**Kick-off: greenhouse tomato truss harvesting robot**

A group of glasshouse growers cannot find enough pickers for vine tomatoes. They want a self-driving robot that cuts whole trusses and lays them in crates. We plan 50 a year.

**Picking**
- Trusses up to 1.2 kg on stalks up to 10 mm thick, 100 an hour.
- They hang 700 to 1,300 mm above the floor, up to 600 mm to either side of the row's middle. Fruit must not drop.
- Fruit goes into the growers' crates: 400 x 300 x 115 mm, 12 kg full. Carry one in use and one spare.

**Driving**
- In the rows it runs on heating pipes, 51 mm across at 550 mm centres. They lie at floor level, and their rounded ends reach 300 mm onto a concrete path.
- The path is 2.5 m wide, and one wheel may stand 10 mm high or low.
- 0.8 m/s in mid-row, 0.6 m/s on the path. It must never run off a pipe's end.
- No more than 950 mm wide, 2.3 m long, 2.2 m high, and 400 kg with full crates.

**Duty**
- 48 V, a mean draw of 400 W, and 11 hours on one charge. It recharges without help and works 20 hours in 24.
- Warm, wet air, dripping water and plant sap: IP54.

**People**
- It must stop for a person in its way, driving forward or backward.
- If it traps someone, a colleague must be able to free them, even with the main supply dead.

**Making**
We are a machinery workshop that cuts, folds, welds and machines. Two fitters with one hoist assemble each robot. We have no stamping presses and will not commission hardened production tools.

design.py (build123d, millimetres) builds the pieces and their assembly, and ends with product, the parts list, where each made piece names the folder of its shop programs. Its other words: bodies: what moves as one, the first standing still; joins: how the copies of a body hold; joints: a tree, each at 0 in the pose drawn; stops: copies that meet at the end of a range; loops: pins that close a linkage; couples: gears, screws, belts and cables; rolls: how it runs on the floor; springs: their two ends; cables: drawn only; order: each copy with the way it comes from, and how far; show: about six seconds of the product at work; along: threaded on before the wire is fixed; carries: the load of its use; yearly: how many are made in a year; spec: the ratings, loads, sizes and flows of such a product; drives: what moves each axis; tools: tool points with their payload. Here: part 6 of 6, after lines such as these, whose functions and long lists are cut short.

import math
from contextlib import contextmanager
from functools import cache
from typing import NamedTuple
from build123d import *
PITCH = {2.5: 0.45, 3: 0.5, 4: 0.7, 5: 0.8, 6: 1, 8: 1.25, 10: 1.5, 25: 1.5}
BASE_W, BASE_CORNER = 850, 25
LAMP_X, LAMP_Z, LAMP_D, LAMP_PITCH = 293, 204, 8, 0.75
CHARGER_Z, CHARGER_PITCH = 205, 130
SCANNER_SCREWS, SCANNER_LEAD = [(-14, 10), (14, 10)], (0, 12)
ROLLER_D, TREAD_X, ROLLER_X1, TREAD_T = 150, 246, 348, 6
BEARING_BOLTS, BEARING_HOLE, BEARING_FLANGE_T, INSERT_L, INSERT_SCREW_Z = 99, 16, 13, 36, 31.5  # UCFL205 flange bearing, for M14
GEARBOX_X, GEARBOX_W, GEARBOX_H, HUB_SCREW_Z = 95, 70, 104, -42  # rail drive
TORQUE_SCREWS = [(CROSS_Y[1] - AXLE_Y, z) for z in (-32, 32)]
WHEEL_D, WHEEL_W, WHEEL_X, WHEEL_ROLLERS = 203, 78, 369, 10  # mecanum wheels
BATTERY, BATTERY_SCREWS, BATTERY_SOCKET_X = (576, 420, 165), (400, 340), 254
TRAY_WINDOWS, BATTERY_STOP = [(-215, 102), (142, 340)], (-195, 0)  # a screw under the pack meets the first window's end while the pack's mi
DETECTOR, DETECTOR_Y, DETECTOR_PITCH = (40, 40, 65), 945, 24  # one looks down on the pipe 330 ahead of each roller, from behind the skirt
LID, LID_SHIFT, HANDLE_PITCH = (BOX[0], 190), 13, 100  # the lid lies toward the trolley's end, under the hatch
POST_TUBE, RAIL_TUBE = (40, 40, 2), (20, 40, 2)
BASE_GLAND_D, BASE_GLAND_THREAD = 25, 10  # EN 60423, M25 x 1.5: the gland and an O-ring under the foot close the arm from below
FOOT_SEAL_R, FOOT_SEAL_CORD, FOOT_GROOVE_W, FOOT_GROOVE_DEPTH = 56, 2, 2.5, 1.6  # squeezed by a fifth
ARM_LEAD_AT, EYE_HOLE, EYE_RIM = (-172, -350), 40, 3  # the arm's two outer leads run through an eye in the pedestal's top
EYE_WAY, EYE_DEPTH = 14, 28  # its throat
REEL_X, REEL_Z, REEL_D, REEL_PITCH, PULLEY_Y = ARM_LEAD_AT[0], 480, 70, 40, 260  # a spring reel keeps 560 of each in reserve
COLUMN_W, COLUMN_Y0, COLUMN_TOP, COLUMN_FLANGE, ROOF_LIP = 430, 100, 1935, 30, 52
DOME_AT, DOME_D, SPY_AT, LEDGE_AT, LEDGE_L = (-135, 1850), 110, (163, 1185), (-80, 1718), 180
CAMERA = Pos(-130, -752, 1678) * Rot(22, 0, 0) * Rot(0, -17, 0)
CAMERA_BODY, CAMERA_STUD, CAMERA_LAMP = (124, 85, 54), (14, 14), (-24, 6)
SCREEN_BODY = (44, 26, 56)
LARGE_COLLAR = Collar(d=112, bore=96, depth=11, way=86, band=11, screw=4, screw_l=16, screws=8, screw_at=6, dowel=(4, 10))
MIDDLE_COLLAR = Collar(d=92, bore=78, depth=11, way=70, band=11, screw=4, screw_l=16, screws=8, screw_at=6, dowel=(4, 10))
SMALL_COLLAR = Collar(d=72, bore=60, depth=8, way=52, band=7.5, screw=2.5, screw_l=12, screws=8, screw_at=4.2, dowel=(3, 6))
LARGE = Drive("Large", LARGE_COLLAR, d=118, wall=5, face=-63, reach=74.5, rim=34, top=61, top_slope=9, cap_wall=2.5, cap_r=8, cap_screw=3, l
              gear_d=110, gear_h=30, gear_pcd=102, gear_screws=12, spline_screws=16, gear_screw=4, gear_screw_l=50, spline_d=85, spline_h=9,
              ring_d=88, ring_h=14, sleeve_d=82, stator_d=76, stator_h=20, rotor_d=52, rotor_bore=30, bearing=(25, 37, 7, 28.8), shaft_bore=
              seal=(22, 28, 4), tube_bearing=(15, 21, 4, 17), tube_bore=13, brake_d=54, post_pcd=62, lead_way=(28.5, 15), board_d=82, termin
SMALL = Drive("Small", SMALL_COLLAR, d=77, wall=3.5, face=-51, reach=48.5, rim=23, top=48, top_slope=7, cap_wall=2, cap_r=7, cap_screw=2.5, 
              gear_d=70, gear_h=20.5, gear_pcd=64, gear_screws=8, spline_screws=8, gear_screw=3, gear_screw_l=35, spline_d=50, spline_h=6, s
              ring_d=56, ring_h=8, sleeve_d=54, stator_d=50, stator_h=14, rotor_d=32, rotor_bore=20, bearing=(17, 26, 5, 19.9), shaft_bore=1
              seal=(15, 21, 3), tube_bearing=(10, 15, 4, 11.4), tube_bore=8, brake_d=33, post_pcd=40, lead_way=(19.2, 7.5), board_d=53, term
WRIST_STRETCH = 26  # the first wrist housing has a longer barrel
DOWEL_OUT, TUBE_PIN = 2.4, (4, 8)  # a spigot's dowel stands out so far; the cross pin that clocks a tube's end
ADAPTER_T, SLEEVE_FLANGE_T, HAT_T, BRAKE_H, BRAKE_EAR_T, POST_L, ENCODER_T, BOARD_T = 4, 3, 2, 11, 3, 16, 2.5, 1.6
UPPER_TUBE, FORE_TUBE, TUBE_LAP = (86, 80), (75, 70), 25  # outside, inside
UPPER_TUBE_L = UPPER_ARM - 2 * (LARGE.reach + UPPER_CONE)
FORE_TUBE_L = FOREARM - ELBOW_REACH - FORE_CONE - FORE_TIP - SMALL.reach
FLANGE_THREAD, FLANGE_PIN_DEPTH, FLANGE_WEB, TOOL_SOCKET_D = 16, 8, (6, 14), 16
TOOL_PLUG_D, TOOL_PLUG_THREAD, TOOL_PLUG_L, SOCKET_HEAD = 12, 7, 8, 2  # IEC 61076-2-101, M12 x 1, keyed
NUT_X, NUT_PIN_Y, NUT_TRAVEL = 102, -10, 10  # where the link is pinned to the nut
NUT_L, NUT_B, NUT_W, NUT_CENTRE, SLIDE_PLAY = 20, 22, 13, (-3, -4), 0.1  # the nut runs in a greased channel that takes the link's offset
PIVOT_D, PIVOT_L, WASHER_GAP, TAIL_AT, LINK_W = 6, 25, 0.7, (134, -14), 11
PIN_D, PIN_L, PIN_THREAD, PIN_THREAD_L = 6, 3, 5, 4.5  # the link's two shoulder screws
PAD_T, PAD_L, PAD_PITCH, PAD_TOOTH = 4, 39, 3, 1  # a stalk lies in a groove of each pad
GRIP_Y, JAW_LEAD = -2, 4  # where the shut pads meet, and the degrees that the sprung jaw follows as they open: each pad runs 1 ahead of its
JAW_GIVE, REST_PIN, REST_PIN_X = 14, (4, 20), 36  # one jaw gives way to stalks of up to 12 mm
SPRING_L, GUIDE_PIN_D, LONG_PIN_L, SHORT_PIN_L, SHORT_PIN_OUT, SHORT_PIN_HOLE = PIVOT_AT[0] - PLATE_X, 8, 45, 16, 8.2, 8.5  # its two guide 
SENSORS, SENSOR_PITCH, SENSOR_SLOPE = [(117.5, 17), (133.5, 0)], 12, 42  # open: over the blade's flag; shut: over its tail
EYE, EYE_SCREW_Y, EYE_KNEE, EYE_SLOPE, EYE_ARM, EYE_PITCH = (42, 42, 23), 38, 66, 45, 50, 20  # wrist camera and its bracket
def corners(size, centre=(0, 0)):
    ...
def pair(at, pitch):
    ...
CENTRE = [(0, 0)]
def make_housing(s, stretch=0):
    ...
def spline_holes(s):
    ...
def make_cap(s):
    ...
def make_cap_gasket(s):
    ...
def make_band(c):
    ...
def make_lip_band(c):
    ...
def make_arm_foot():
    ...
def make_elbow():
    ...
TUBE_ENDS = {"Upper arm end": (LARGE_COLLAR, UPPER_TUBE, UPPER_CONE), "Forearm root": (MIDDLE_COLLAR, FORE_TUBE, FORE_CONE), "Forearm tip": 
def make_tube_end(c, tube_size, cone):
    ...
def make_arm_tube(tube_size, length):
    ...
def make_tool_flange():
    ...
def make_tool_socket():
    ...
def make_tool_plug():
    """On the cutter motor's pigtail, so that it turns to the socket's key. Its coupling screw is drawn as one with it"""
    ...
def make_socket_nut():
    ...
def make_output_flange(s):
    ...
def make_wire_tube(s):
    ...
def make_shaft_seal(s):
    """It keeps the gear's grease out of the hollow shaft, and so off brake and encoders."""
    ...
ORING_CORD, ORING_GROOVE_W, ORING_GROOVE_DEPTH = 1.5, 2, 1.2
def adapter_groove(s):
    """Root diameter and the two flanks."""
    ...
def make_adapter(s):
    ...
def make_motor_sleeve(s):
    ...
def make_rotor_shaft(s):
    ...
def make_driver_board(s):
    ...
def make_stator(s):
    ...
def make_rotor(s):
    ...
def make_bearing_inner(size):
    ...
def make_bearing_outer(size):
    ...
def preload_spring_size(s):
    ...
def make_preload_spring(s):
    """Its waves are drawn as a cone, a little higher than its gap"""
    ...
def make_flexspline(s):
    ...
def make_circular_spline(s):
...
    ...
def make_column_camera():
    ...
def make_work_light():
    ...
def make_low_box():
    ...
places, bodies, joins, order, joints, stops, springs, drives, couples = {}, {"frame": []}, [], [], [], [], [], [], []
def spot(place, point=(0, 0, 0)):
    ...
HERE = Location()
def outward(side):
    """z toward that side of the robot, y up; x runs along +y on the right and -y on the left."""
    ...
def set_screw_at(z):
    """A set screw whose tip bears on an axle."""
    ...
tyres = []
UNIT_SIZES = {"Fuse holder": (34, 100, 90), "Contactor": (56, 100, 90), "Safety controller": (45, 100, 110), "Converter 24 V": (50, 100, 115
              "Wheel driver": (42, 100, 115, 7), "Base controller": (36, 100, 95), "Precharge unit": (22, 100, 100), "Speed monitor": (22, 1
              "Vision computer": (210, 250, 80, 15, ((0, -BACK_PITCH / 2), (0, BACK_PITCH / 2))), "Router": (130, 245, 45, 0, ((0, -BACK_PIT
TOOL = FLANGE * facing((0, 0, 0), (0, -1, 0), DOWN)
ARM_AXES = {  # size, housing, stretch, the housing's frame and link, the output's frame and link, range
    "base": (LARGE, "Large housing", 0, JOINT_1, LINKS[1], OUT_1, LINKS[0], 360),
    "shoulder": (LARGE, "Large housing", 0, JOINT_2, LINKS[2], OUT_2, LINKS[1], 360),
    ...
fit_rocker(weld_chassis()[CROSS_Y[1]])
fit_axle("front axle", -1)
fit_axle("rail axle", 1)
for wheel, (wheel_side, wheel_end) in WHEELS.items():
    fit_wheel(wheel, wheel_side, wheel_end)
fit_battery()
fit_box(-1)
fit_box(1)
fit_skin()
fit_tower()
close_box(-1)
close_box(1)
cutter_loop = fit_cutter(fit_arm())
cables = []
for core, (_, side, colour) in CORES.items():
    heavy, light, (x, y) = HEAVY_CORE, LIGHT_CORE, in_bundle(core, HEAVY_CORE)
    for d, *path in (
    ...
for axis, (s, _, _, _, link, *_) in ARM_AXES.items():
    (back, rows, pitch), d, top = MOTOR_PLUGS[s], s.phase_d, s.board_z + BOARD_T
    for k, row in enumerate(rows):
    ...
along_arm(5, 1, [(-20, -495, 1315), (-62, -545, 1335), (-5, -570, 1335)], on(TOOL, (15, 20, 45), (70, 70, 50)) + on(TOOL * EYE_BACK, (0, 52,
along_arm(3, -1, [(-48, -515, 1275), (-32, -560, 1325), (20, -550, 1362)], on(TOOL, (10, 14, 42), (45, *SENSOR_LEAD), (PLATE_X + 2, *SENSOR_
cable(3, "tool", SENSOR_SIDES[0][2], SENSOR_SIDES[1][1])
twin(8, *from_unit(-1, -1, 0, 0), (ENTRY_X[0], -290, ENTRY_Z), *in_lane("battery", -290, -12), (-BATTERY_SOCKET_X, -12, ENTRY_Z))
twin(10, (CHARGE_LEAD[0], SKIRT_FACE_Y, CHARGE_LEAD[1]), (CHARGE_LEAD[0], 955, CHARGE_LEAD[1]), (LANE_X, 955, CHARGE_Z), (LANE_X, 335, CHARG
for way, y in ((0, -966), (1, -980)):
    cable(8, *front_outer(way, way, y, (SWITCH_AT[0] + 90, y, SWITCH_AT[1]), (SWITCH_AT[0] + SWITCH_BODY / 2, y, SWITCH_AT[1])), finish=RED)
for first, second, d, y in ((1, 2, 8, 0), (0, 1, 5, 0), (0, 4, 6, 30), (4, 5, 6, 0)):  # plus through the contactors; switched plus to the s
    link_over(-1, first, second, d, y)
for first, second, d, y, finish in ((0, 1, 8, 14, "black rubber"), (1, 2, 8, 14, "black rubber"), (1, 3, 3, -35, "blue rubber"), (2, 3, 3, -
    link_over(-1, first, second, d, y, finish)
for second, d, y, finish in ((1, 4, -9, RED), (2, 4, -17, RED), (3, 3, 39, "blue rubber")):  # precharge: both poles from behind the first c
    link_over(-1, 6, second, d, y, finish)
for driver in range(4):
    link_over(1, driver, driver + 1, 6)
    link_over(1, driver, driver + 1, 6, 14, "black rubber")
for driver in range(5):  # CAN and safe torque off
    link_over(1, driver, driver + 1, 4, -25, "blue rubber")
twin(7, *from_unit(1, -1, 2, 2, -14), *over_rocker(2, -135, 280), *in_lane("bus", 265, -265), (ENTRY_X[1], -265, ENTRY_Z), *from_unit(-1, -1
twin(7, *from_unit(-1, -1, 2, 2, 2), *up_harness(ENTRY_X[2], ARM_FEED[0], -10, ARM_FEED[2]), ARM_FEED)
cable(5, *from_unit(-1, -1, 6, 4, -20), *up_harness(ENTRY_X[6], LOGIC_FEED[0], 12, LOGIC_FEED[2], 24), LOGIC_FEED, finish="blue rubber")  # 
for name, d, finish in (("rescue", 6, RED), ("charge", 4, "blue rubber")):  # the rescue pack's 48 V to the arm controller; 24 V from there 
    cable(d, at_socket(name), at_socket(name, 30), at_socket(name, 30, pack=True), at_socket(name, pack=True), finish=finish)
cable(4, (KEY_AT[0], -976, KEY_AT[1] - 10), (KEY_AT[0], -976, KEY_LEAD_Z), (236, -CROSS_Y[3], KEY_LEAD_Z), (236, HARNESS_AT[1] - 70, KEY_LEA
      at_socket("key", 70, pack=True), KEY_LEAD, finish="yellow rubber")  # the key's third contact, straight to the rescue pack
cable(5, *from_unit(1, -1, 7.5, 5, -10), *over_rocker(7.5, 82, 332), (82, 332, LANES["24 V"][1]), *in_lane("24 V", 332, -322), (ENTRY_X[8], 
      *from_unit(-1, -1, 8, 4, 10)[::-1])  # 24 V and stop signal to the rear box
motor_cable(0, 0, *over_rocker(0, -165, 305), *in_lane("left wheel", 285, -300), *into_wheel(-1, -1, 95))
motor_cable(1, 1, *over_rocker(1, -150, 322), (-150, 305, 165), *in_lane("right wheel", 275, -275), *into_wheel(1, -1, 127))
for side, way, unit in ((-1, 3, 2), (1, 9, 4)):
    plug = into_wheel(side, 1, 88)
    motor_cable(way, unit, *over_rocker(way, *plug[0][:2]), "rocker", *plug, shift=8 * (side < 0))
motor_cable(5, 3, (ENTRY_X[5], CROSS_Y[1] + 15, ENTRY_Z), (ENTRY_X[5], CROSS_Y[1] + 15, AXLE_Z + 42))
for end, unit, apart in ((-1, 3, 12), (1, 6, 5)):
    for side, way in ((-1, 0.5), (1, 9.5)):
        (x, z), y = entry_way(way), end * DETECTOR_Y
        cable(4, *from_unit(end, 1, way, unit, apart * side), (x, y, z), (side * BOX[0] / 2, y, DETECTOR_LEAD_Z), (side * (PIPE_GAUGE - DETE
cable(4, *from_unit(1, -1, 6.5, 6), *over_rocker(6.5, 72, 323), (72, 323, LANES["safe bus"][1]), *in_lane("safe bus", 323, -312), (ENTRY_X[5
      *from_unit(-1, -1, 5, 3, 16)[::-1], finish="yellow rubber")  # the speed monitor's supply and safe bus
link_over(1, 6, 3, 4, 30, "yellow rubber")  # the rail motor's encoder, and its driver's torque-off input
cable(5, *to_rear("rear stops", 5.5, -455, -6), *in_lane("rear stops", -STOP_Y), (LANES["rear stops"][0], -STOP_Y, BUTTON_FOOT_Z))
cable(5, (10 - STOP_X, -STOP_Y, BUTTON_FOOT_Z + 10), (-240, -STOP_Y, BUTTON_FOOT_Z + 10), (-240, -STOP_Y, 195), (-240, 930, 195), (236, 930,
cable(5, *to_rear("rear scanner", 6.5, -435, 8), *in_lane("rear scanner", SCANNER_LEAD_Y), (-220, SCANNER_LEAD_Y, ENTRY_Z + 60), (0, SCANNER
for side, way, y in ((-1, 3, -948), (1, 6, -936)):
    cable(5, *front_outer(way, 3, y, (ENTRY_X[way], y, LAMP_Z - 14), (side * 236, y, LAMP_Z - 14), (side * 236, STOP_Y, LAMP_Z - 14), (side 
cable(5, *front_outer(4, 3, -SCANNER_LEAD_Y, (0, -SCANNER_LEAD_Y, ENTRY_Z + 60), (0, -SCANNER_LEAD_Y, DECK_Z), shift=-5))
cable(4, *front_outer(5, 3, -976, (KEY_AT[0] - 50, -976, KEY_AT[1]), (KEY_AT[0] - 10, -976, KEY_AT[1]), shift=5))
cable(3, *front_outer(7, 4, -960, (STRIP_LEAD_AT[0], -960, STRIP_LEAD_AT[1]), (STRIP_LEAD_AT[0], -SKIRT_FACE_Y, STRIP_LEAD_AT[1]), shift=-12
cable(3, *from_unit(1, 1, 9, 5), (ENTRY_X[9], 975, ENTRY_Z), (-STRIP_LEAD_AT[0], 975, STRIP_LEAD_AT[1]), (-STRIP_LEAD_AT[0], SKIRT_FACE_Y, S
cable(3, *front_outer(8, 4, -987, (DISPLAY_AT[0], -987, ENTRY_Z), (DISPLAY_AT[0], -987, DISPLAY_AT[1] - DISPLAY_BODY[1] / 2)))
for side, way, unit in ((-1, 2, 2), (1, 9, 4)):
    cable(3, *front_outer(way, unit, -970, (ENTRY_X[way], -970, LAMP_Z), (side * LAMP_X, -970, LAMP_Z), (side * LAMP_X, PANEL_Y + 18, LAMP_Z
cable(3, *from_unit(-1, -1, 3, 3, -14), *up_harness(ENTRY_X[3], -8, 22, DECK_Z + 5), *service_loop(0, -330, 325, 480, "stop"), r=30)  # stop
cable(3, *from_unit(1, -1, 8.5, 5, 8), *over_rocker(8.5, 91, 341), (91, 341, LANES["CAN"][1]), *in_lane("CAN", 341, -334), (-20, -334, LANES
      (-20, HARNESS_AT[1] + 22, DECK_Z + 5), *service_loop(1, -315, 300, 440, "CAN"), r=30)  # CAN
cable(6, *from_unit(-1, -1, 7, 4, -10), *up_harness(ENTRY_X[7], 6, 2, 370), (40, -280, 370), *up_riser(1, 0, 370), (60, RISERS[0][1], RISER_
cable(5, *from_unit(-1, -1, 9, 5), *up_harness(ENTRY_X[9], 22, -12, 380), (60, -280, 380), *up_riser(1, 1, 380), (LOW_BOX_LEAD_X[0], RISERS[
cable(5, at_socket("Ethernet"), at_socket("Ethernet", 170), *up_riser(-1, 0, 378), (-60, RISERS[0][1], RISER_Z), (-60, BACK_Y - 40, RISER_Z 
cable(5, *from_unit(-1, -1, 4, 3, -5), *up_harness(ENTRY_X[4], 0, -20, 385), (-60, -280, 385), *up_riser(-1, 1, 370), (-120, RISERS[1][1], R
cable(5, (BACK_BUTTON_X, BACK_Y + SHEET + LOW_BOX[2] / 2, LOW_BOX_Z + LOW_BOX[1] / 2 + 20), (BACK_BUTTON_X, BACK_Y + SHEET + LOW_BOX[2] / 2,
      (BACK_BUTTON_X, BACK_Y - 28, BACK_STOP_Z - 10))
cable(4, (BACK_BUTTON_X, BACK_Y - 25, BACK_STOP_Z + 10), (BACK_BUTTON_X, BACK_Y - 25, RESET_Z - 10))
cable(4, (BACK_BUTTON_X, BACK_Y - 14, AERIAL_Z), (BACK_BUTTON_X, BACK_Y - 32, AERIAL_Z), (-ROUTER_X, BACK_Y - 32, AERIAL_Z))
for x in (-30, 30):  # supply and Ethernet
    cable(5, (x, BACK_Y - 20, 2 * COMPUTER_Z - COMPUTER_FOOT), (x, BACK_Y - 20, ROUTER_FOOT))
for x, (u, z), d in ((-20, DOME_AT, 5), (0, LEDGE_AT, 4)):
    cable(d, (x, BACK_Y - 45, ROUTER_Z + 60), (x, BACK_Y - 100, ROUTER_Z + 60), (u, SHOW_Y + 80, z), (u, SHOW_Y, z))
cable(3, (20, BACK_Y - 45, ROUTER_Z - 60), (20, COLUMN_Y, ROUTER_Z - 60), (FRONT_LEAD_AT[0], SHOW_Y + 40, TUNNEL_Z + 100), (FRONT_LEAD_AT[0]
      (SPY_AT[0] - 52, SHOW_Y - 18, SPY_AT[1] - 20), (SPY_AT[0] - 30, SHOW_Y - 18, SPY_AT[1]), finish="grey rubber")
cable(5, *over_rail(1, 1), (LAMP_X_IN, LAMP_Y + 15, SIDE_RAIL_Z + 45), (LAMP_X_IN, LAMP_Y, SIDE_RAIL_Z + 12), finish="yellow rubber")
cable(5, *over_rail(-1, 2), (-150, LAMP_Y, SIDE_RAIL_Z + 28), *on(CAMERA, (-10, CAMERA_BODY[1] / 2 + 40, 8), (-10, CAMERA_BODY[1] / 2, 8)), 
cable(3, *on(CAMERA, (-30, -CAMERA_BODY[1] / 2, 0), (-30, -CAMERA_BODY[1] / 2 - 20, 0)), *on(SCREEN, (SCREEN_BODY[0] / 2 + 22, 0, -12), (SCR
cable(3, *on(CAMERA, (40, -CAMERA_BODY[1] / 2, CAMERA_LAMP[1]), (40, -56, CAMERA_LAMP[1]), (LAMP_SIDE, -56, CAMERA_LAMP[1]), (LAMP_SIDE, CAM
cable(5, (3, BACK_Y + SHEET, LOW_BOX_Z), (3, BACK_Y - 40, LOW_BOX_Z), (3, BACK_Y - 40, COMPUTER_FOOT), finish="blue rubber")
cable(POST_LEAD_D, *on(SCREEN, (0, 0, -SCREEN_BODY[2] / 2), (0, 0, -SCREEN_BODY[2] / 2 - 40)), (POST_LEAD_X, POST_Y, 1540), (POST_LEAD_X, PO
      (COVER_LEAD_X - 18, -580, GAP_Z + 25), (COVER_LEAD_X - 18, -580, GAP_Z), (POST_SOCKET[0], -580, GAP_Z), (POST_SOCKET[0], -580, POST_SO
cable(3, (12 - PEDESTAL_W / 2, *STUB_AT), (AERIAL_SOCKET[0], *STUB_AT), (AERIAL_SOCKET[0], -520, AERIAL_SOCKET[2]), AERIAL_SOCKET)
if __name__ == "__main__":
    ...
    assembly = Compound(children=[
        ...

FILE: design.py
        *[place * make_dome() for place in places["Dome"]],  # Dome
        *[place * make_column_camera() for place in places["Column camera"]],  # Column camera
        *[place * make_work_light() for place in places["Work light"]],  # Work light
        *[place * make_cable_duct() for place in places["Cable duct"]],  # Cable duct
        *[place * make_grommet(*GROMMETS["Small grommet"]) for place in places["Small grommet"]],  # Small grommet
        *[place * make_vent_filter() for place in places["Vent filter"]],  # Vent filter
        *[place * make_column_side(-1) for place in places["Left column side"]],  # Left column side
        *[place * make_tapping_screw(4.2, 9.5) for place in places["Tapping screw 4.2x9.5"]],  # Tapping screw 4.2x9.5
        *[place * make_column_side(1) for place in places["Right column side"]],  # Right column side
        *[place * make_tunnel_ceiling() for place in places["Tunnel ceiling"]],  # Tunnel ceiling
        *[place * make_column_roof() for place in places["Column roof"]],  # Column roof
        *[place * make_roof_gasket() for place in places["Roof gasket"]],  # Roof gasket
        *[place * make_grommet(*GROMMETS["Sill grommet"]) for place in places["Sill grommet"]],  # Sill grommet
        *[place * make_tapping_screw(4.2, 13) for place in places["Tapping screw 4.2x13"]],  # Tapping screw 4.2x13
        *[place * make_column_back() for place in places["Column back"]],  # Column back
        *[place * make_unit(*UNIT_SIZES["Vision computer"]) for place in places["Vision computer"]],  # Vision computer
        *[place * make_unit(*UNIT_SIZES["Router"]) for place in places["Router"]],  # Router
        *[place * make_low_box() for place in places["Low box"]],  # Low box
        *[place * make_reset_button() for place in places["Reset button"]],  # Reset button
        *[place * make_aerial() for place in places["Aerial"]],  # Aerial
        *[place * make_back_cover() for place in places["Back cover"]],  # Back cover
        *[place * make_lead_reel() for place in places["Lead reel"]],  # Lead reel
        *[place * make_crate_guide() for place in places["Crate guide"]],  # Crate guide
        *[place * make_crate_stop() for place in places["Crate stop"]],  # Crate stop
        *[place * make_crate() for place in places["Crate"]],  # Crate
        *[place * make_tower_camera() for place in places["Tower camera"]],  # Tower camera
        *[place * make_spot_lamp() for place in places["Spot lamp"]],  # Spot lamp
        *[place * make_camera_arm() for place in places["Camera arm"]],  # Camera arm
        *[place * make_button_screw(5, 20) for place in places["Button screw M5x20"]],  # Button screw M5x20
        *[place * make_screen_mount() for place in places["Screen mount"]],  # Screen mount
        *[place * make_screen_camera() for place in places["Screen camera"]],  # Screen camera
        *[place * make_button_screw(4, 16) for place in places["Button screw M4x16"]],  # Button screw M4x16
        *[place * make_cable_tie(POST_TUBE[0], True, POST_LEAD) for place in places["Lead tie"]],  # Lead tie
        *[place * make_cable_tie(POST_TUBE[0], True) for place in places["Post tie"]],  # Post tie
        *[place * make_box_lid() for place in places["Box lid"]],  # Box lid
        *[place * make_lid_handle() for place in places["Lid handle"]],  # Lid handle
        *[place * make_hatch() for place in places["Hatch"]],  # Hatch
        *[place * make_countersunk_screw(4, 8) for place in places["Countersunk screw M4x8"]],  # Countersunk screw M4x8
        *[place * make_dowel(8, 20) for place in places["Dowel 8x20"]],  # Dowel 8x20
        *[place * make_arm_foot() for place in places["Arm foot"]],  # Arm foot
        *[place * make_cap_screw(8, 40) for place in places["Cap screw M8x40"]],  # Cap screw M8x40
        *[place * make_housing(LARGE) for place in places["Large housing"]],  # Large housing
        *[place * make_motor_sleeve(LARGE) for place in places["Large motor sleeve"]],  # Large motor sleeve
        *[place * make_stator(LARGE) for place in places["Large stator"]],  # Large stator
        *[place * make_preload_spring(LARGE) for place in places["Large preload spring"]],  # Large preload spring
        *[place * make_rotor_shaft(LARGE) for place in places["Large rotor shaft"]],  # Large rotor shaft
        *[place * make_rotor(LARGE) for place in places["Large rotor"]],  # Large rotor
        *[place * make_bearing_inner(LARGE.bearing) for place in places["Large bearing inner"]],  # Large bearing inner
        *[place * make_bearing_outer(LARGE.bearing) for place in places["Large bearing outer"]],  # Large bearing outer
        *[place * make_bearing_inner(LARGE.tube_bearing) for place in places["Large tube bearing inner"]],  # Large tube bearing inner
        *[place * make_bearing_outer(LARGE.tube_bearing) for place in places["Large tube bearing outer"]],  # Large tube bearing outer
        *[place * make_adapter(LARGE) for place in places["Large adapter"]],  # Large adapter
        *[place * make_adapter_seal(LARGE) for place in places["Large adapter seal"]],  # Large adapter seal
        *[place * make_brake(LARGE) for place in places["Large brake"]],  # Large brake
        *[place * make_brake_hub(LARGE) for place in places["Large brake hub"]],  # Large brake hub
        *[place * make_board_post() for place in places["Board post"]],  # Board post
        *[place * make_motor_encoder_ring(LARGE) for place in places["Large motor encoder ring"]],  # Large motor encoder ring
        *[place * make_flexspline(LARGE) for place in places["Large flexspline"]],  # Large flexspline
        *[place * make_crossed_roller_outer(LARGE) for place in places["Large crossed roller outer"]],  # Large crossed roller outer
        *[place * make_wave_generator(LARGE) for place in places["Large wave generator"]],  # Large wave generator
        *[place * make_circular_spline(LARGE) for place in places["Large circular spline"]],  # Large circular spline
        *[place * make_crossed_roller_inner(LARGE) for place in places["Large crossed roller inner"]],  # Large crossed roller inner
        *[place * make_cap_screw(4, 50) for place in places["Cap screw M4x50"]],  # Cap screw M4x50
        *[place * make_output_flange(LARGE) for place in places["Large output flange"]],  # Large output flange
        *[place * make_shaft_seal(LARGE) for place in places["Large shaft seal"]],  # Large shaft seal
        *[place * make_wire_tube(LARGE) for place in places["Large wire tube"]],  # Large wire tube
        *[place * make_dowel(4, 10) for place in places["Dowel 4x10"]],  # Dowel 4x10
        *[place * make_cap_screw(4, 25) for place in places["Cap screw M4x25"]],  # Cap screw M4x25
        *[place * make_output_encoder_ring(LARGE) for place in places["Large output encoder ring"]],  # Large output encoder ring
        *[place * make_driver_board(LARGE) for place in places["Large driver board"]],  # Large driver board
        *[place * make_encoder_head() for place in places["Encoder head"]],  # Encoder head
        *[place * make_button_screw(3, 6) for place in places["Button screw M3x6"]],  # Button screw M3x6
        *[place * make_cap_gasket(LARGE) for place in places["Large cap gasket"]],  # Large cap gasket
        *[place * make_cap(LARGE) for place in places["Large cap"]],  # Large cap
        *[place * make_cap_screw(3, 10) for place in places["Cap screw M3x10"]],  # Cap screw M3x10
        *[place * make_countersunk_screw(4, 16) for place in places["Countersunk screw M4x16"]],  # Countersunk screw M4x16
        *[place * make_band(LARGE_COLLAR) for place in places["Large band"]],  # Large band
        *[place * make_lip_band(LARGE_COLLAR) for place in places["Large lip band"]],  # Large lip band
        *[place * make_arm_tube(UPPER_TUBE, UPPER_TUBE_L) for place in places["Upper arm tube"]],  # Upper arm tube

        *[place * make_tube_end(*TUBE_ENDS["Upper arm end"]) for place in places["Upper arm end"]],  # Upper arm end
        *[place * make_dowel(*TUBE_PIN) for place in places["Dowel 4x8"]],  # Dowel 4x8
        *[place * make_elbow() for place in places["Elbow"]],  # Elbow
        *[place * make_arm_tube(FORE_TUBE, FORE_TUBE_L) for place in places["Forearm tube"]],  # Forearm tube
        *[place * make_tube_end(*TUBE_ENDS["Forearm root"]) for place in places["Forearm root"]],  # Forearm root
        *[place * make_tube_end(*TUBE_ENDS["Forearm tip"]) for place in places["Forearm tip"]],  # Forearm tip
        *[place * make_band(MIDDLE_COLLAR) for place in places["Middle band"]],  # Middle band
        *[place * make_housing(SMALL, WRIST_STRETCH) for place in places["Long housing"]],  # Long housing
        *[place * make_motor_sleeve(SMALL) for place in places["Small motor sleeve"]],  # Small motor sleeve
        *[place * make_stator(SMALL) for place in places["Small stator"]],  # Small stator
        *[place * make_preload_spring(SMALL) for place in places["Small preload spring"]],  # Small preload spring
        *[place * make_rotor_shaft(SMALL) for place in places["Small rotor shaft"]],  # Small rotor shaft
        *[place * make_rotor(SMALL) for place in places["Small rotor"]],  # Small rotor
        *[place * make_bearing_inner(SMALL.bearing) for place in places["Small bearing inner"]],  # Small bearing inner
        *[place * make_bearing_outer(SMALL.bearing) for place in places["Small bearing outer"]],  # Small bearing outer
        *[place * make_bearing_inner(SMALL.tube_bearing) for place in places["Small tube bearing inner"]],  # Small tube bearing inner
        *[place * make_bearing_outer(SMALL.tube_bearing) for place in places["Small tube bearing outer"]],  # Small tube bearing outer
        *[place * make_adapter(SMALL) for place in places["Small adapter"]],  # Small adapter
        *[place * make_adapter_seal(SMALL) for place in places["Small adapter seal"]],  # Small adapter seal
        *[place * make_brake(SMALL) for place in places["Small brake"]],  # Small brake
        *[place * make_brake_hub(SMALL) for place in places["Small brake hub"]],  # Small brake hub
        *[place * make_motor_encoder_ring(SMALL) for place in places["Small motor encoder ring"]],  # Small motor encoder ring
        *[place * make_flexspline(SMALL) for place in places["Small flexspline"]],  # Small flexspline
        *[place * make_crossed_roller_outer(SMALL) for place in places["Small crossed roller outer"]],  # Small crossed roller outer
        *[place * make_wave_generator(SMALL) for place in places["Small wave generator"]],  # Small wave generator
        *[place * make_circular_spline(SMALL) for place in places["Small circular spline"]],  # Small circular spline
        *[place * make_crossed_roller_inner(SMALL) for place in places["Small crossed roller inner"]],  # Small crossed roller inner
        *[place * make_cap_screw(3, 35) for place in places["Cap screw M3x35"]],  # Cap screw M3x35
        *[place * make_output_flange(SMALL) for place in places["Small output flange"]],  # Small output flange
        *[place * make_shaft_seal(SMALL) for place in places["Small shaft seal"]],  # Small shaft seal
        *[place * make_wire_tube(SMALL) for place in places["Small wire tube"]],  # Small wire tube
        *[place * make_dowel(3, 6) for place in places["Dowel 3x6"]],  # Dowel 3x6
        *[place * make_cap_screw(3, 16) for place in places["Cap screw M3x16"]],  # Cap screw M3x16
        *[place * make_output_encoder_ring(SMALL) for place in places["Small output encoder ring"]],  # Small output encoder ring
        *[place * make_driver_board(SMALL) for place in places["Small driver board"]],  # Small driver board
        *[place * make_cap_gasket(SMALL) for place in places["Small cap gasket"]],  # Small cap gasket
        *[place * make_cap(SMALL) for place in places["Small cap"]],  # Small cap
        *[place * make_cap_screw(2.5, 10) for place in places["Cap screw M2.5x10"]],  # Cap screw M2.5x10
        *[place * make_countersunk_screw(2.5, 12) for place in places["Countersunk screw M2.5x12"]],  # Countersunk screw M2.5x12
        *[place * make_band(SMALL_COLLAR) for place in places["Small band"]],  # Small band
        *[place * make_lip_band(SMALL_COLLAR) for place in places["Small lip band"]],  # Small lip band
        *[place * make_housing(SMALL) for place in places["Small housing"]],  # Small housing
        *[place * make_tool_flange() for place in places["Tool flange"]],  # Tool flange
        *[place * make_tool_socket() for place in places["Tool socket"]],  # Tool socket
        *[place * make_socket_nut() for place in places["Socket nut"]],  # Socket nut
        *[place * make_tool_plug() for place in places["Tool plug"]],  # Tool plug
        *[place * make_cable_tie(UPPER_TUBE[0], leads=arm_leads(UPPER_TUBE[0])) for place in places["Upper arm tie"]],  # Upper arm tie
        *[place * make_cable_tie(FORE_TUBE[0], leads=arm_leads(FORE_TUBE[0])) for place in places["Forearm tie"]],  # Forearm tie
        *[place * make_cable_tie(SMALL.d, leads=arm_leads(SMALL.d)) for place in places["Wrist tie"]],  # Wrist tie
        *[place * make_dowel(6, 14) for place in places["Dowel 6x14"]],  # Dowel 6x14
        *[place * make_tool_body() for place in places["Tool body"]],  # Tool body
        *[place * make_motor_plate() for place in places["Motor plate"]],  # Motor plate
        *[place * make_grommet(*GROMMETS["Tool grommet"]) for place in places["Tool grommet"]],  # Tool grommet
        *[place * make_dowel(GUIDE_PIN_D, LONG_PIN_L) for place in places["Dowel 8x45"]],  # Dowel 8x45
        *[place * make_cutter_motor() for place in places["Cutter motor"]],  # Cutter motor
        *[place * make_lead_screw() for place in places["Lead screw"]],  # Lead screw
        *[place * make_cap_screw(3, 12) for place in places["Cap screw M3x12"]],  # Cap screw M3x12
        *[place * make_lead_nut() for place in places["Lead nut"]],  # Lead nut
        *[place * make_cutter_frame() for place in places["Cutter frame"]],  # Cutter frame
        *[place * make_cap_screw(4, 16) for place in places["Cap screw M4x16"]],  # Cap screw M4x16
        *[place * make_cap_screw(6, 100) for place in places["Cap screw M6x100"]],  # Cap screw M6x100
        *[place * make_fixed_blade() for place in places["Fixed blade"]],  # Fixed blade
        *[place * make_countersunk_screw(4, 12) for place in places["Countersunk screw M4x12"]],  # Countersunk screw M4x12
        *[place * make_jaw_spring() for place in places["Jaw spring"]],  # Jaw spring
        *[place * make_sprung_jaw() for place in places["Sprung jaw"]],  # Sprung jaw
        *[place * make_dowel(GUIDE_PIN_D, SHORT_PIN_L) for place in places["Dowel 8x16"]],  # Dowel 8x16
        *[place * make_jaw_bush() for place in places["Jaw bush"]],  # Jaw bush
        *[place * make_dowel(*REST_PIN) for place in places["Dowel 4x20"]],  # Dowel 4x20
        *[place * make_jaw_pad() for place in places["Jaw pad"]],  # Jaw pad
        *[place * make_cap_screw(3, 8) for place in places["Cap screw M3x8"]],  # Cap screw M3x8
        *[place * make_moving_blade() for place in places["Moving blade"]],  # Moving blade
        *[place * make_wave_washer() for place in places["Wave washer"]],  # Wave washer
        *[place * make_shoulder_screw(PIVOT_D, PIVOT_L, 5, 9.5) for place in places["Pivot screw"]],  # Pivot screw
        *[place * make_moving_jaw() for place in places["Moving jaw"]],  # Moving jaw
        *[place * make_cutter_link() for place in places["Cutter link"]],  # Cutter link
        *[place * make_shoulder_screw(PIN_D, PIN_L, PIN_THREAD, PIN_THREAD_L) for place in places["Link screw"]],  # Link screw
        *[place * make_camera_bracket() for place in places["Camera bracket"]],  # Camera bracket
        *[place * make_wrist_camera() for place in places["Wrist camera"]],  # Wrist camera
        *[place * make_shroud(1) for place in places["Near shroud"]],  # Near shroud
        *[place * make_limit_sensor() for place in places["Limit sensor"]],  # Limit sensor
        *[place * make_button_screw(2.5, 8) for place in places["Button screw M2.5x8"]],  # Button screw M2.5x8
        *[place * make_shroud(-1) for place in places["Far shroud"]],  # Far shroud
    ])


def made(folder, material, finish, **more):
    return {"folder": folder, "material": material, "finish": finish, **more}


def bought(name, finish, grams, *threads, **more):
    return {"bought": name, "finish": finish, "grams": grams, **({"threads": [t for row in threads for t in row]} if threads else {}), **more}


def tapped(d, points, z0, z1, place=HERE, male=False, pitch=None):
    return [{"male": male, "d": d, "pitch": pitch or PITCH[d], "from": spot(place, (*p, z0)), "to": spot(place, (*p, z1))} for p in points]


WHITE, GREY, BLACK, CAP_BLUE = "#f1ece4 paint", "#98948a paint", "black plastic", "#c9d5de plastic"
STEEL, STRONG_STEEL, SHEET_AL, BAR_AL, STAINLESS = "mild steel S235", "structural steel S355", "aluminium 5052-H32", "aluminium 6061-T6", "stainless steel 304"
MADE = [  # material, finish, pieces
    (STEEL, "dark grey paint", ["Long tube", "Box tube", "Bolt tube", "Frame sleeve", "Battery tray", "Wheel tie", "Detector hanger"]),
    (STRONG_STEEL, "dark grey paint", ["Axle hanger", "Wheel hanger", "Torque plate", "Pivot plate", "Rocker beam", "Rocker shaft", "Rocker cheek"]),
    (STEEL, WHITE, ["Post", "Post cap", "Front rail", "Top rail", "Side rail", "Rail tab", "Low sill", "Right sill", "Left sill", "Leg", "Brace", "Arm bearer", "Bearer sleeve", "Tower foot", "Shelf", "Pulley hanger", "Pedestal top"]),
    (SHEET_AL, WHITE, ["Deck", "Front skirt", "Rear skirt", "Side skirt", "Module plate", "Hatch", "Front cover", "Side cover", "Back cover", "Left column side", "Right column side", "Column front", "Column back", "Column roof"]),
    (STAINLESS, WHITE, ["Crate guide", "Crate stop"]),
    (SHEET_AL, "black paint", ["Tunnel ceiling", "Marker"]),
    (STRONG_STEEL, "black paint", ["Camera bracket"]),
    (SHEET_AL, "aluminium", ["Box trough", "Box end", "Box rim", "Box ear", "Box lid"]),
    (SHEET_AL, "#dccfa4 paint", ["Type plate"]),
    ("PC", BLACK, ["Left panel", "Right panel", "Cable comb", "Lead comb"]),
    ("foam", "black rubber", ["Box gasket", "Roof gasket", "Vent filter"]),
    (STAINLESS, "stainless steel", ["Driven axle", "Idle axle"]),
    ("phosphor bronze", "bronze", ["Cutter link", "Jaw bush"]),
    ("stainless spring steel 301", "stainless steel", ["Jaw spring"]),
    ("PA6", BLACK, ["Rail roller"]),
    ("TPU", "#d9702a rubber", ["Roller tread"]),
    (BAR_AL, WHITE, ["Arm plate"]),
    (BAR_AL, "aluminium", ["Arm foot", "Upper arm end", "Forearm root", "Forearm tip", "Upper arm tube", "Forearm tube", "Tool flange", "Motor plate", "Cutter frame", "Sprung jaw", "Moving jaw",
                           *[f"{s.name} {piece}" for s in (LARGE, SMALL) for piece in ("output flange", "wire tube", "adapter", "motor sleeve")]]),
    (BAR_AL, "black paint", ["Tool body"]),
    ("aluminium A356", GREY, ["Large housing", "Small housing", "Long housing"]),
    ("aluminium A356", "#57534e paint", ["Elbow"]),
    ("alloy steel 42CrMo4", "steel", ["Large rotor shaft", "Small rotor shaft"]),
    ("ASA", CAP_BLUE, ["Large cap", "Small cap"]),
    ("ASA", "white plastic", ["Near shroud", "Far shroud"]),
    ("rubber EPDM", "black rubber", ["Large band", "Middle band", "Small band"]),
    ("rubber CR", "black rubber", ["Large lip band", "Small lip band"]),
    ("rubber NBR", "black rubber", ["Jaw pad"]),  # 50 Shore A, food grade
    ("foam", "light grey rubber", ["Large cap gasket", "Small cap gasket"]),
    ("stainless steel 420", "stainless steel", ["Fixed blade", "Moving blade"]),
    ("FR4", "green plastic", ["Large driver board", "Small driver board"]),
]
pieces = {name: made(name.lower().replace(" ", "_"), material, finish) for material, finish, names in MADE for name in names}

# Screws are A2-70, those of the gears class 12.9. All in the arm, the cutter and the running gear are set with medium thread locker.
GEAR_SCREWS = [f"Cap screw M{s.gear_screw}x{length}" for s in (LARGE, SMALL) for length in (s.gear_screw_l, s.spline_screw_l)]
STANDARDS = {"Cap screw": "ISO4762", "Button screw": "ISO7380", "Countersunk screw": "ISO10642", "Hexagon bolt": "ISO4017", "Lock nut": "ISO7040", "Set screw": "ISO4026", "Washer": "ISO7089", "Clinch nut": "CLINCH", "Standoff": "STANDOFF", "Tapping screw": "TAPPING", "Dowel": "ISO2338"}
for name in places:
    kind, _, size = name.rpartition(" ")
    if kind in STANDARDS:
        pieces[name] = {"bought": f"{STANDARDS[kind]} {size}", "finish": "blackened steel" if name in GEAR_SCREWS else "stainless steel"}

JOINT_UNITS = {  # names, and grams of stator, rotor, flexspline, circular spline, wave generator, outer and inner ring, brake, hub
    LARGE: ("frameless torque motor 76 x 20, 48 V 400 W, 1.5 N m", "strain wave gear unit size 25, 100:1, 34 long, with crossed roller bearing 64 x 110 x 28", "spring-applied brake 48 V 12 W, 2 N m",
            ("6805", "6702"), (380, 170, 135, 175, 170, 560, 270, 130, 20)),
    SMALL: ("frameless torque motor 50 x 14, 48 V 100 W, 0.35 N m", "strain wave gear unit size 14, 100:1, 23.5 long, with crossed roller bearing 38 x 70 x 18.5", "spring-applied brake 48 V 6 W, 0.4 N m",
            ("6803", "6700"), (115, 45, 55, 45, 40, 190, 80, 42, 12)),
}
for s, (motor, gear, brake, (bearing, tube_bearing), grams) in JOINT_UNITS.items():
    for piece, unit, finish, mass in zip(("stator", "rotor", "flexspline", "circular spline", "wave generator", "crossed roller outer", "crossed roller inner", "brake", "brake hub"),
                                         (motor, motor, *[gear] * 5, brake, brake), ("copper", *["steel"] * 6, "blackened steel", "steel"), grams):
        pieces[f"{s.name} {piece}"] = bought(unit, finish, mass)
    pieces[f"{s.name} crossed roller inner"]["threads"] = tapped(s.gear_screw, spline_holes(s), *crossed_roller_span(s))
    pieces[f"{s.name} bearing inner"] = pieces[f"{s.name} bearing outer"] = {"bought": f"BEARING {bearing}"}
    for ring_, share in (("inner", 1), ("outer", 2)):
        pieces[f"{s.name} tube bearing {ring_}"] = bought("sealed ball bearing {}, {} x {} x {}".format(tube_bearing, *s.tube_bearing), "steel", share * (1.2 if s is LARGE else 0.65))
    pieces[f"{s.name} preload spring"] = bought("wave spring washer {:g} x {:g} x 0.3, 60 N at 1 high".format(*preload_spring_size(s)), "blackened steel", 0.45 if s is LARGE else 0.3, material="spring steel", flexible=True)
    pieces[f"{s.name} shaft seal"] = bought("rotary shaft lip seal {} x {} x {}".format(*s.seal), "black rubber", 2, material="rubber NBR")
    pieces[f"{s.name} adapter seal"] = {"bought": f"ORING {adapter_groove(s)[0]:g}x{ORING_CORD}", "finish": "black rubber", "material": "rubber NBR"}
    pieces[f"{s.name} motor encoder ring"] = bought(f"magnetic encoder ring {s.tube_d + 20}, incremental", "blackened steel", s.tube_d - 5)
    pieces[f"{s.name} output encoder ring"] = bought(f"magnetic encoder ring {s.tube_d + 8}, absolute 19 bit", "blackened steel", 4)

M22 = tapped(22, CENTRE, 0, -14, male=True, pitch=1.5)
BEARING_UNIT, STOP_UNIT, DOME_UNIT = "stainless flange bearing UCFL205, 25 bore, sealed", "emergency stop button 22 mm, two channels", "dome camera 110, PoE 4 W"
RAIL_UNIT = "brushless servo motor 48 V 400 W with hollow-shaft gearbox, 28 N m at its output, encoder and power-off brake with hand release"
WHEEL_UNIT = "brushless servo motor 48 V 300 W with planetary gearbox, 30 N m at its output, encoder and power-off brake with hand release"
PULLEY_UNIT = "twin cable pulley 100 on sealed ball bearings, with a sleeve for M8"
CUTTER_UNIT = "servo motor 36, 48 V 60 W, with encoder, CAN driver, pigtail, 14:1 gearhead and lead screw Tr 8 x 2 with nut"
for name, unit, finish, grams in (("Fuse holder", "fuse block with a 60 A and a 15 A fuse and a minus stud, 80 V", BLACK, 150), ("Contactor", "two-pole DC contactor 48 V 100 A, 24 V coil", BLACK, 600),
                                  ("Safety controller", "safety controller 24 V, two channels", "yellow plastic", 350), ("Converter 24 V", "DC converter 48 V to 24 V 300 W, with fused outputs", "aluminium", 900),
                                  ("Converter 12 V", "DC converter 48 V to 12 V 100 W", "aluminium", 500), ("Wheel driver", "servo driver 48 V 30 A peak, CAN, brake output, safe torque off", "aluminium", 600),
                                  ("Base controller", "vehicle controller 24 V with inertial sensor, CAN", "grey plastic", 300), ("Speed monitor", "safe speed monitor 24 V with four safe inputs and safe bus", "yellow plastic", 180),
                                  ("Precharge unit", "precharge unit 48 V: two-pole 16 A relay with 24 V coil, 4.7 ohm 50 W resistor and bus voltage monitor", "aluminium", 220),
                                  ("Vision computer", "fanless vision computer 24 V 90 W", "black paint", 3800), ("Router", "Wi-Fi router and PoE switch 24 V 20 W", "dark grey paint", 900)):
    pieces[name] = bought(unit, finish, grams, tapped(4, UNIT_SIZES[name][4] if len(UNIT_SIZES[name]) > 4 else unit_screws(0), 0, 10))
pieces |= {
    "Sealing screw M4x10": bought("button head sealing screw M4 x 10 with an O-ring under its head", "stainless steel", 1.5, tapped(4, CENTRE, 0, -10, male=True)),
    "Lid handle": bought("folding bow handle 100, 9 high", "stainless steel", 60, tapped(4, pair((0, 0), HANDLE_PITCH), 0, 8)),
    "Rivet nut": bought("flush rivet nut M5", "stainless steel", 1.5, tapped(5, CENTRE, 0, -11)),  # drawn without its thin head and its bulge
    "Lamp nut": {"bought": f"ISO4035 M{LAMP_D}x{LAMP_PITCH}"},
    **{name: bought(f"grommet {hole:g} x {way:g} x {length:g}", "black rubber", 1, material="rubber EPDM") for name, (hole, way, length) in GROMMETS.items()},
    "Wave washer": {"bought": "DIN137 M6"},
    "Key": bought("parallel key DIN 6885 A 8x7x56", "stainless steel", 24),
    "End washer": bought("shaft end washer 8.4 x 40 x 3", "stainless steel", 28),
    "Board post": bought("hexagon spacer M3 x 16, male and female", "brass", 3, tapped(3, CENTRE, 0, -10, male=True), tapped(3, CENTRE, POST_L, POST_L - 7)),
    "Encoder head": bought("dual magnetic encoder read head 3.3 V", BLACK, 1),
    "Flange bearing": bought(BEARING_UNIT, "stainless steel", 480),
    "Bearing insert": bought(BEARING_UNIT, "stainless steel", 95, tapped(6, CENTRE, 0, -6, set_screw_at(INSERT_SCREW_Z))),
    "Rail gearmotor": bought(RAIL_UNIT, "dark grey paint", 7600, tapped(8, TORQUE_SCREWS, GEARBOX_W / 2, GEARBOX_W / 2 - 18)),
    "Rail gear hub": bought(RAIL_UNIT, "steel", 440, tapped(6, CENTRE, 1.5, -6, set_screw_at(HUB_SCREW_Z))),
    "Wheel gearmotor": bought(WHEEL_UNIT, "black paint", 4200, tapped(6, WHEEL_MOTOR_SCREWS, 0, -14)),
    "Wheel shaft": bought(WHEEL_UNIT, "steel", 450, tapped(8, CENTRE, WHEEL_SEAT + WHEEL_W - 7, WHEEL_SEAT + WHEEL_W - 31)),
    "Left-hand wheel": bought("mecanum wheel 203 x 78, left hand, 150 kg", "dark grey plastic", 3900),
    "Right-hand wheel": bought("mecanum wheel 203 x 78, right hand, 150 kg", "dark grey plastic", 3900),
    "Battery": bought("LiFePO4 battery 48 V 120 Ah with protection, management, thermistors and a 100 A fuse at its charge port, in a sealed IP67 case with a handle", "#27374d paint", 62000, tapped(8, [*corners(BATTERY_SCREWS), BATTERY_STOP], 0, 18)),
    "Pipe detector": bought("ultrasonic sensor 40 x 40 x 65, range 50 to 300 mm, switching window, 24 V, IP67", BLACK, 150, tapped(4, pair((0, 0), DETECTOR_PITCH), 0, 10)),
    "Cable entry": bought("split cable entry frame with gasket and 20 slit grommets, IP65", "grey plastic", 85),
    "Stop body": bought(STOP_UNIT, "chrome", 45, M22),
    "Stop head": bought(STOP_UNIT, "#d42a22 plastic", 15),
    "Stop plate": bought("yellow backing ring for a stop button", "#e2c13a plastic", 3),
    "Button nut": bought("ring nut M22 x 1.5", BLACK, 3, tapped(22, CENTRE, 0, 5, pitch=1.5)),
    "Key switch": bought("key switch 22 mm with flange, 24 V, three positions", BLACK, 60),
    "Reset button": bought("lit push button 22 mm, 24 V", "#2aa5e0 plastic", 35, M22),
    "Aerial": bought("Wi-Fi rod aerial with panel mount", BLACK, 120, M22),
    "Main switch": bought("battery isolator switch 48 V 100 A", BLACK, 180),
    "Battery display": bought("battery monitor display 48 V", "#26262a plastic", 80),
    "Pilot lamp": bought("pilot lamp 8 mm, 24 V", "#4be36a plastic", 4, tapped(LAMP_D, CENTRE, 0, -18, male=True, pitch=LAMP_PITCH)),
    "Light strip": bought("LED status strip 400 x 18, 24 V 4 W, self-adhesive", "#d9d0c4 plastic", 35),
    "Charge contacts": bought("charging contact block 60 V 100 A", "copper", 260, tapped(5, pair((0, 0), CHARGER_PITCH), 0, 12)),
    "Scanner": bought("dome laser scanner with two safe field outputs, 24 V 6 W", BLACK, 190, tapped(3, SCANNER_SCREWS, 0, 8)),
    "Crate": bought("Euro crate 400 x 300 x 115", "#1f5a44 plastic", 700, material="PP"),
    "Cable eye": bought(f"nylon snap bushing {EYE_HOLE} x {EYE_WAY} with a trumpet mouth", BLACK, 18, material="PA6"),
    "Arm controller": bought("arm controller 48 V 1200 W with brake chopper, 24 V logic input and diode-fed rescue input, in a sealed IP65 case with a membrane vent", "aluminium", 5000, tapped(4, CONTROLLER_SCREWS, 0, 10)),
    "Rescue pack": bought("backup pack 48 V 100 Wh with protection, thermistor, 24 V charger and a soft-start 8 A output that a contact enables, in a sealed IP65 case", "aluminium", 1400, tapped(4, unit_screws(0), 0, 10)),
    "Base gland": bought("cable gland M25 x 1.5 with a sealing ring and a slit three-hole insert, IP67", "grey plastic", 18, tapped(BASE_GLAND_D, CENTRE, 0, -BASE_GLAND_THREAD, male=True)),
    "Foot seal": {"bought": f"ORING {2 * FOOT_SEAL_R - FOOT_SEAL_CORD}x{FOOT_SEAL_CORD}", "finish": "black rubber", "material": "rubber EPDM"},
    "Spacer washer": bought("spacer washer 5.3 x 10 x 2", "stainless steel", 0.9),
    "Pulley hub": bought(PULLEY_UNIT, "stainless steel", 85),
    "Pulley sheave": bought(PULLEY_UNIT, BLACK, 140),
    "Lead reel": bought("spring balancer 10 N, 0.5 m of cord, with a twin cable pulley 100", "dark grey plastic", 360, tapped(4, [(0, z - REEL_Z) for _, z in REEL_SCREWS], 0, 10)),
    "Stub aerial": bought("stub aerial with panel mount", BLACK, 15, tapped(LAMP_D, CENTRE, 0, -12, male=True, pitch=LAMP_PITCH)),
    "Cable duct": bought("self-adhesive mini trunking 16 x 10 x 500", "white plastic", 35, material="PVC"),
    "Plug": bought("blanking plug 12", "light grey rubber", 1, material="rubber EPDM"),
    "Camera arm": bought("articulated camera arm with locking knob", "#3a332c paint", 330, tapped(6, CENTRE, 0, -8, Pos(from_stud((CAMERA_BODY[0] / 2, *CAMERA_STUD))) * Rot(CAMERA.orientation) * outward(1), True)),
    "Tower camera": bought("camera with zoom lens, 12 V 6 W", BLACK, 1200, *[tapped(d, [at], CAMERA_BODY[0] / 2, CAMERA_BODY[0] / 2 - 10, outward(1)) for d, at in ((6, CAMERA_STUD), (5, CAMERA_LAMP))]),
    "Spot lamp": bought("LED spot lamp 12 V 3 W", "#fff2c0 plastic", 25, tapped(5, CENTRE, 0, -8, male=True)),
    "Screen mount": bought("ball-jointed camera mount", BLACK, 110),
    "Screen camera": bought("action camera with screen, 12 V 3 W", "#3c4654 plastic", 120, tapped(4, CENTRE, -SCREEN_BODY[0] / 2, -SCREEN_BODY[0] / 2 + 10, outward(1))),
    "Dome base": bought(DOME_UNIT, "white plastic", 300, tapped(4, [(x - DOME_AT[0], z - DOME_AT[1]) for x, z in DOME_SCREWS], 0, 10)),
    "Dome": bought(DOME_UNIT, BLACK, 120),
    "Column camera": bought("industrial camera, PoE 3 W", BLACK, 130, tapped(4, pair((0, 0), 28), 0, 10)),
    "Work light": bought("LED bar light 24 V 5 W", "white plastic", 60, tapped(4, pair((0, 0), LEDGE_L - 20), 0, 10)),
    "Low box": bought("junction box 400 x 170 x 60 with glands, IP65", "white plastic", 900, tapped(4, pair((0, 0), 300), 0, 10)),
    "Wrist camera": bought("depth camera 42 x 42 x 23, USB 2 W", BLACK, 60, tapped(3, [(0, -EYE_PITCH / 2), (0, EYE_PITCH / 2)], 0, 7)),
    "Tool socket": bought("M12 panel socket with M16 x 1.5 neck, four poles, 48 V 5 A, IP67", "brass", 12, tapped(TOOL_SOCKET_D, CENTRE, 0, 15, male=True, pitch=1.5), tapped(TOOL_PLUG_D, CENTRE, -SOCKET_HEAD, TOOL_PLUG_THREAD, pitch=1)),
    "Tool plug": bought("short M12 plug, keyed, four poles, 48 V 5 A, IP67", "brass", 9, tapped(TOOL_PLUG_D, CENTRE, 0, -TOOL_PLUG_THREAD, male=True, pitch=1)),
    "Socket nut": bought("lock nut M16 x 1.5", "brass", 3, tapped(TOOL_SOCKET_D, CENTRE, 0, 3, pitch=1.5)),
    "Cutter motor": bought(CUTTER_UNIT, "steel", 330, tapped(3, CUTTER_MOTOR_SCREWS, 0, -7)),
    "Lead screw": bought(CUTTER_UNIT, "stainless steel", 22),
    "Lead nut": bought(CUTTER_UNIT, "bronze", 40, tapped(PIN_THREAD, [(0, NUT_PIN_Y)], -NUT_W / 2, NUT_W / 2)),
    "Limit sensor": bought("inductive limit sensor 24 V, range 2.5 mm", BLACK, 6, tapped(2.5, pair((0, 0), SENSOR_PITCH), 0, -7)),
    "Pivot screw": bought("shoulder screw 6 x 25, M5", "stainless steel", 9, tapped(5, CENTRE, -PIVOT_L, -PIVOT_L - 9.5, male=True)),
    "Link screw": bought("shoulder screw 6 x 3, M5", "stainless steel", 3, tapped(PIN_THREAD, CENTRE, -PIN_L, -PIN_L - PIN_THREAD_L, male=True)),
    **{name: bought("cable tie", BLACK, 2, material="PA6") for name in ("Post tie", "Lead tie", "Upper arm tie", "Forearm tie", "Wrist tie")},
}

ROW_STEP, AT_TRUSS, OVER_CRATE = 300, (63, 33, -28, 23, -71, 0), (99, 12, 21, 18, -29, 16)  # one picking cycle
JAWS_OPEN = {"cutter": NUT_TRAVEL, "sprung jaw": JAW_LEAD}
ROLLER_TURN = round(math.degrees(2 * ROW_STEP / ROLLER_D))

product = {
    "name": "Greenhouse truss tomato harvesting robot",
    "yearly": 50,
    "pieces": pieces,
    "bodies": bodies,
    "joins": joins,
    "joints": joints,
    "stops": stops,
    "springs": springs,
    "loops": [cutter_loop],
    "couples": couples,  # the gears' teeth and the lead screw's thread are not drawn
    "drives": drives,
    "rolls": {"along": [0, 1, 0], "wheels": tyres},  # on the path these four also drive sideways and turn on the spot; in the row they hang still and the rollers carry
    "tools": [{"on": "Fixed blade-1", "at": spot(TOOL * BLADE, (55, -PAD_T, SHEAR_Z)), "payload_kg": 1.2}],
    "carries": [{"on": ["Crate-1"], "newtons": 120}],  # a full crate
    "cables": cables,
    "order": order,
    "show": [
        {"move": {"roll": ROW_STEP, "rail axle": ROLLER_TURN, "front axle": ROLLER_TURN, **JAWS_OPEN}, "seconds": 1.2},
        {"move": dict(zip(ARM_AXES, AT_TRUSS)), "seconds": 1.3},
        {"move": dict.fromkeys(JAWS_OPEN, 0), "seconds": 0.6},
        {"move": dict(zip(ARM_AXES, OVER_CRATE)), "seconds": 1.6},
        {"move": JAWS_OPEN, "seconds": 0.6},
        {"move": dict.fromkeys([*ARM_AXES, *JAWS_OPEN], 0), "seconds": 1.4},
    ],
    "spec": {"grams": 329000, "size": [None, BASE_W, COLUMN_TOP], "volts": 48, "watts": 400, "run_hours": 11, "ip": 54},
}
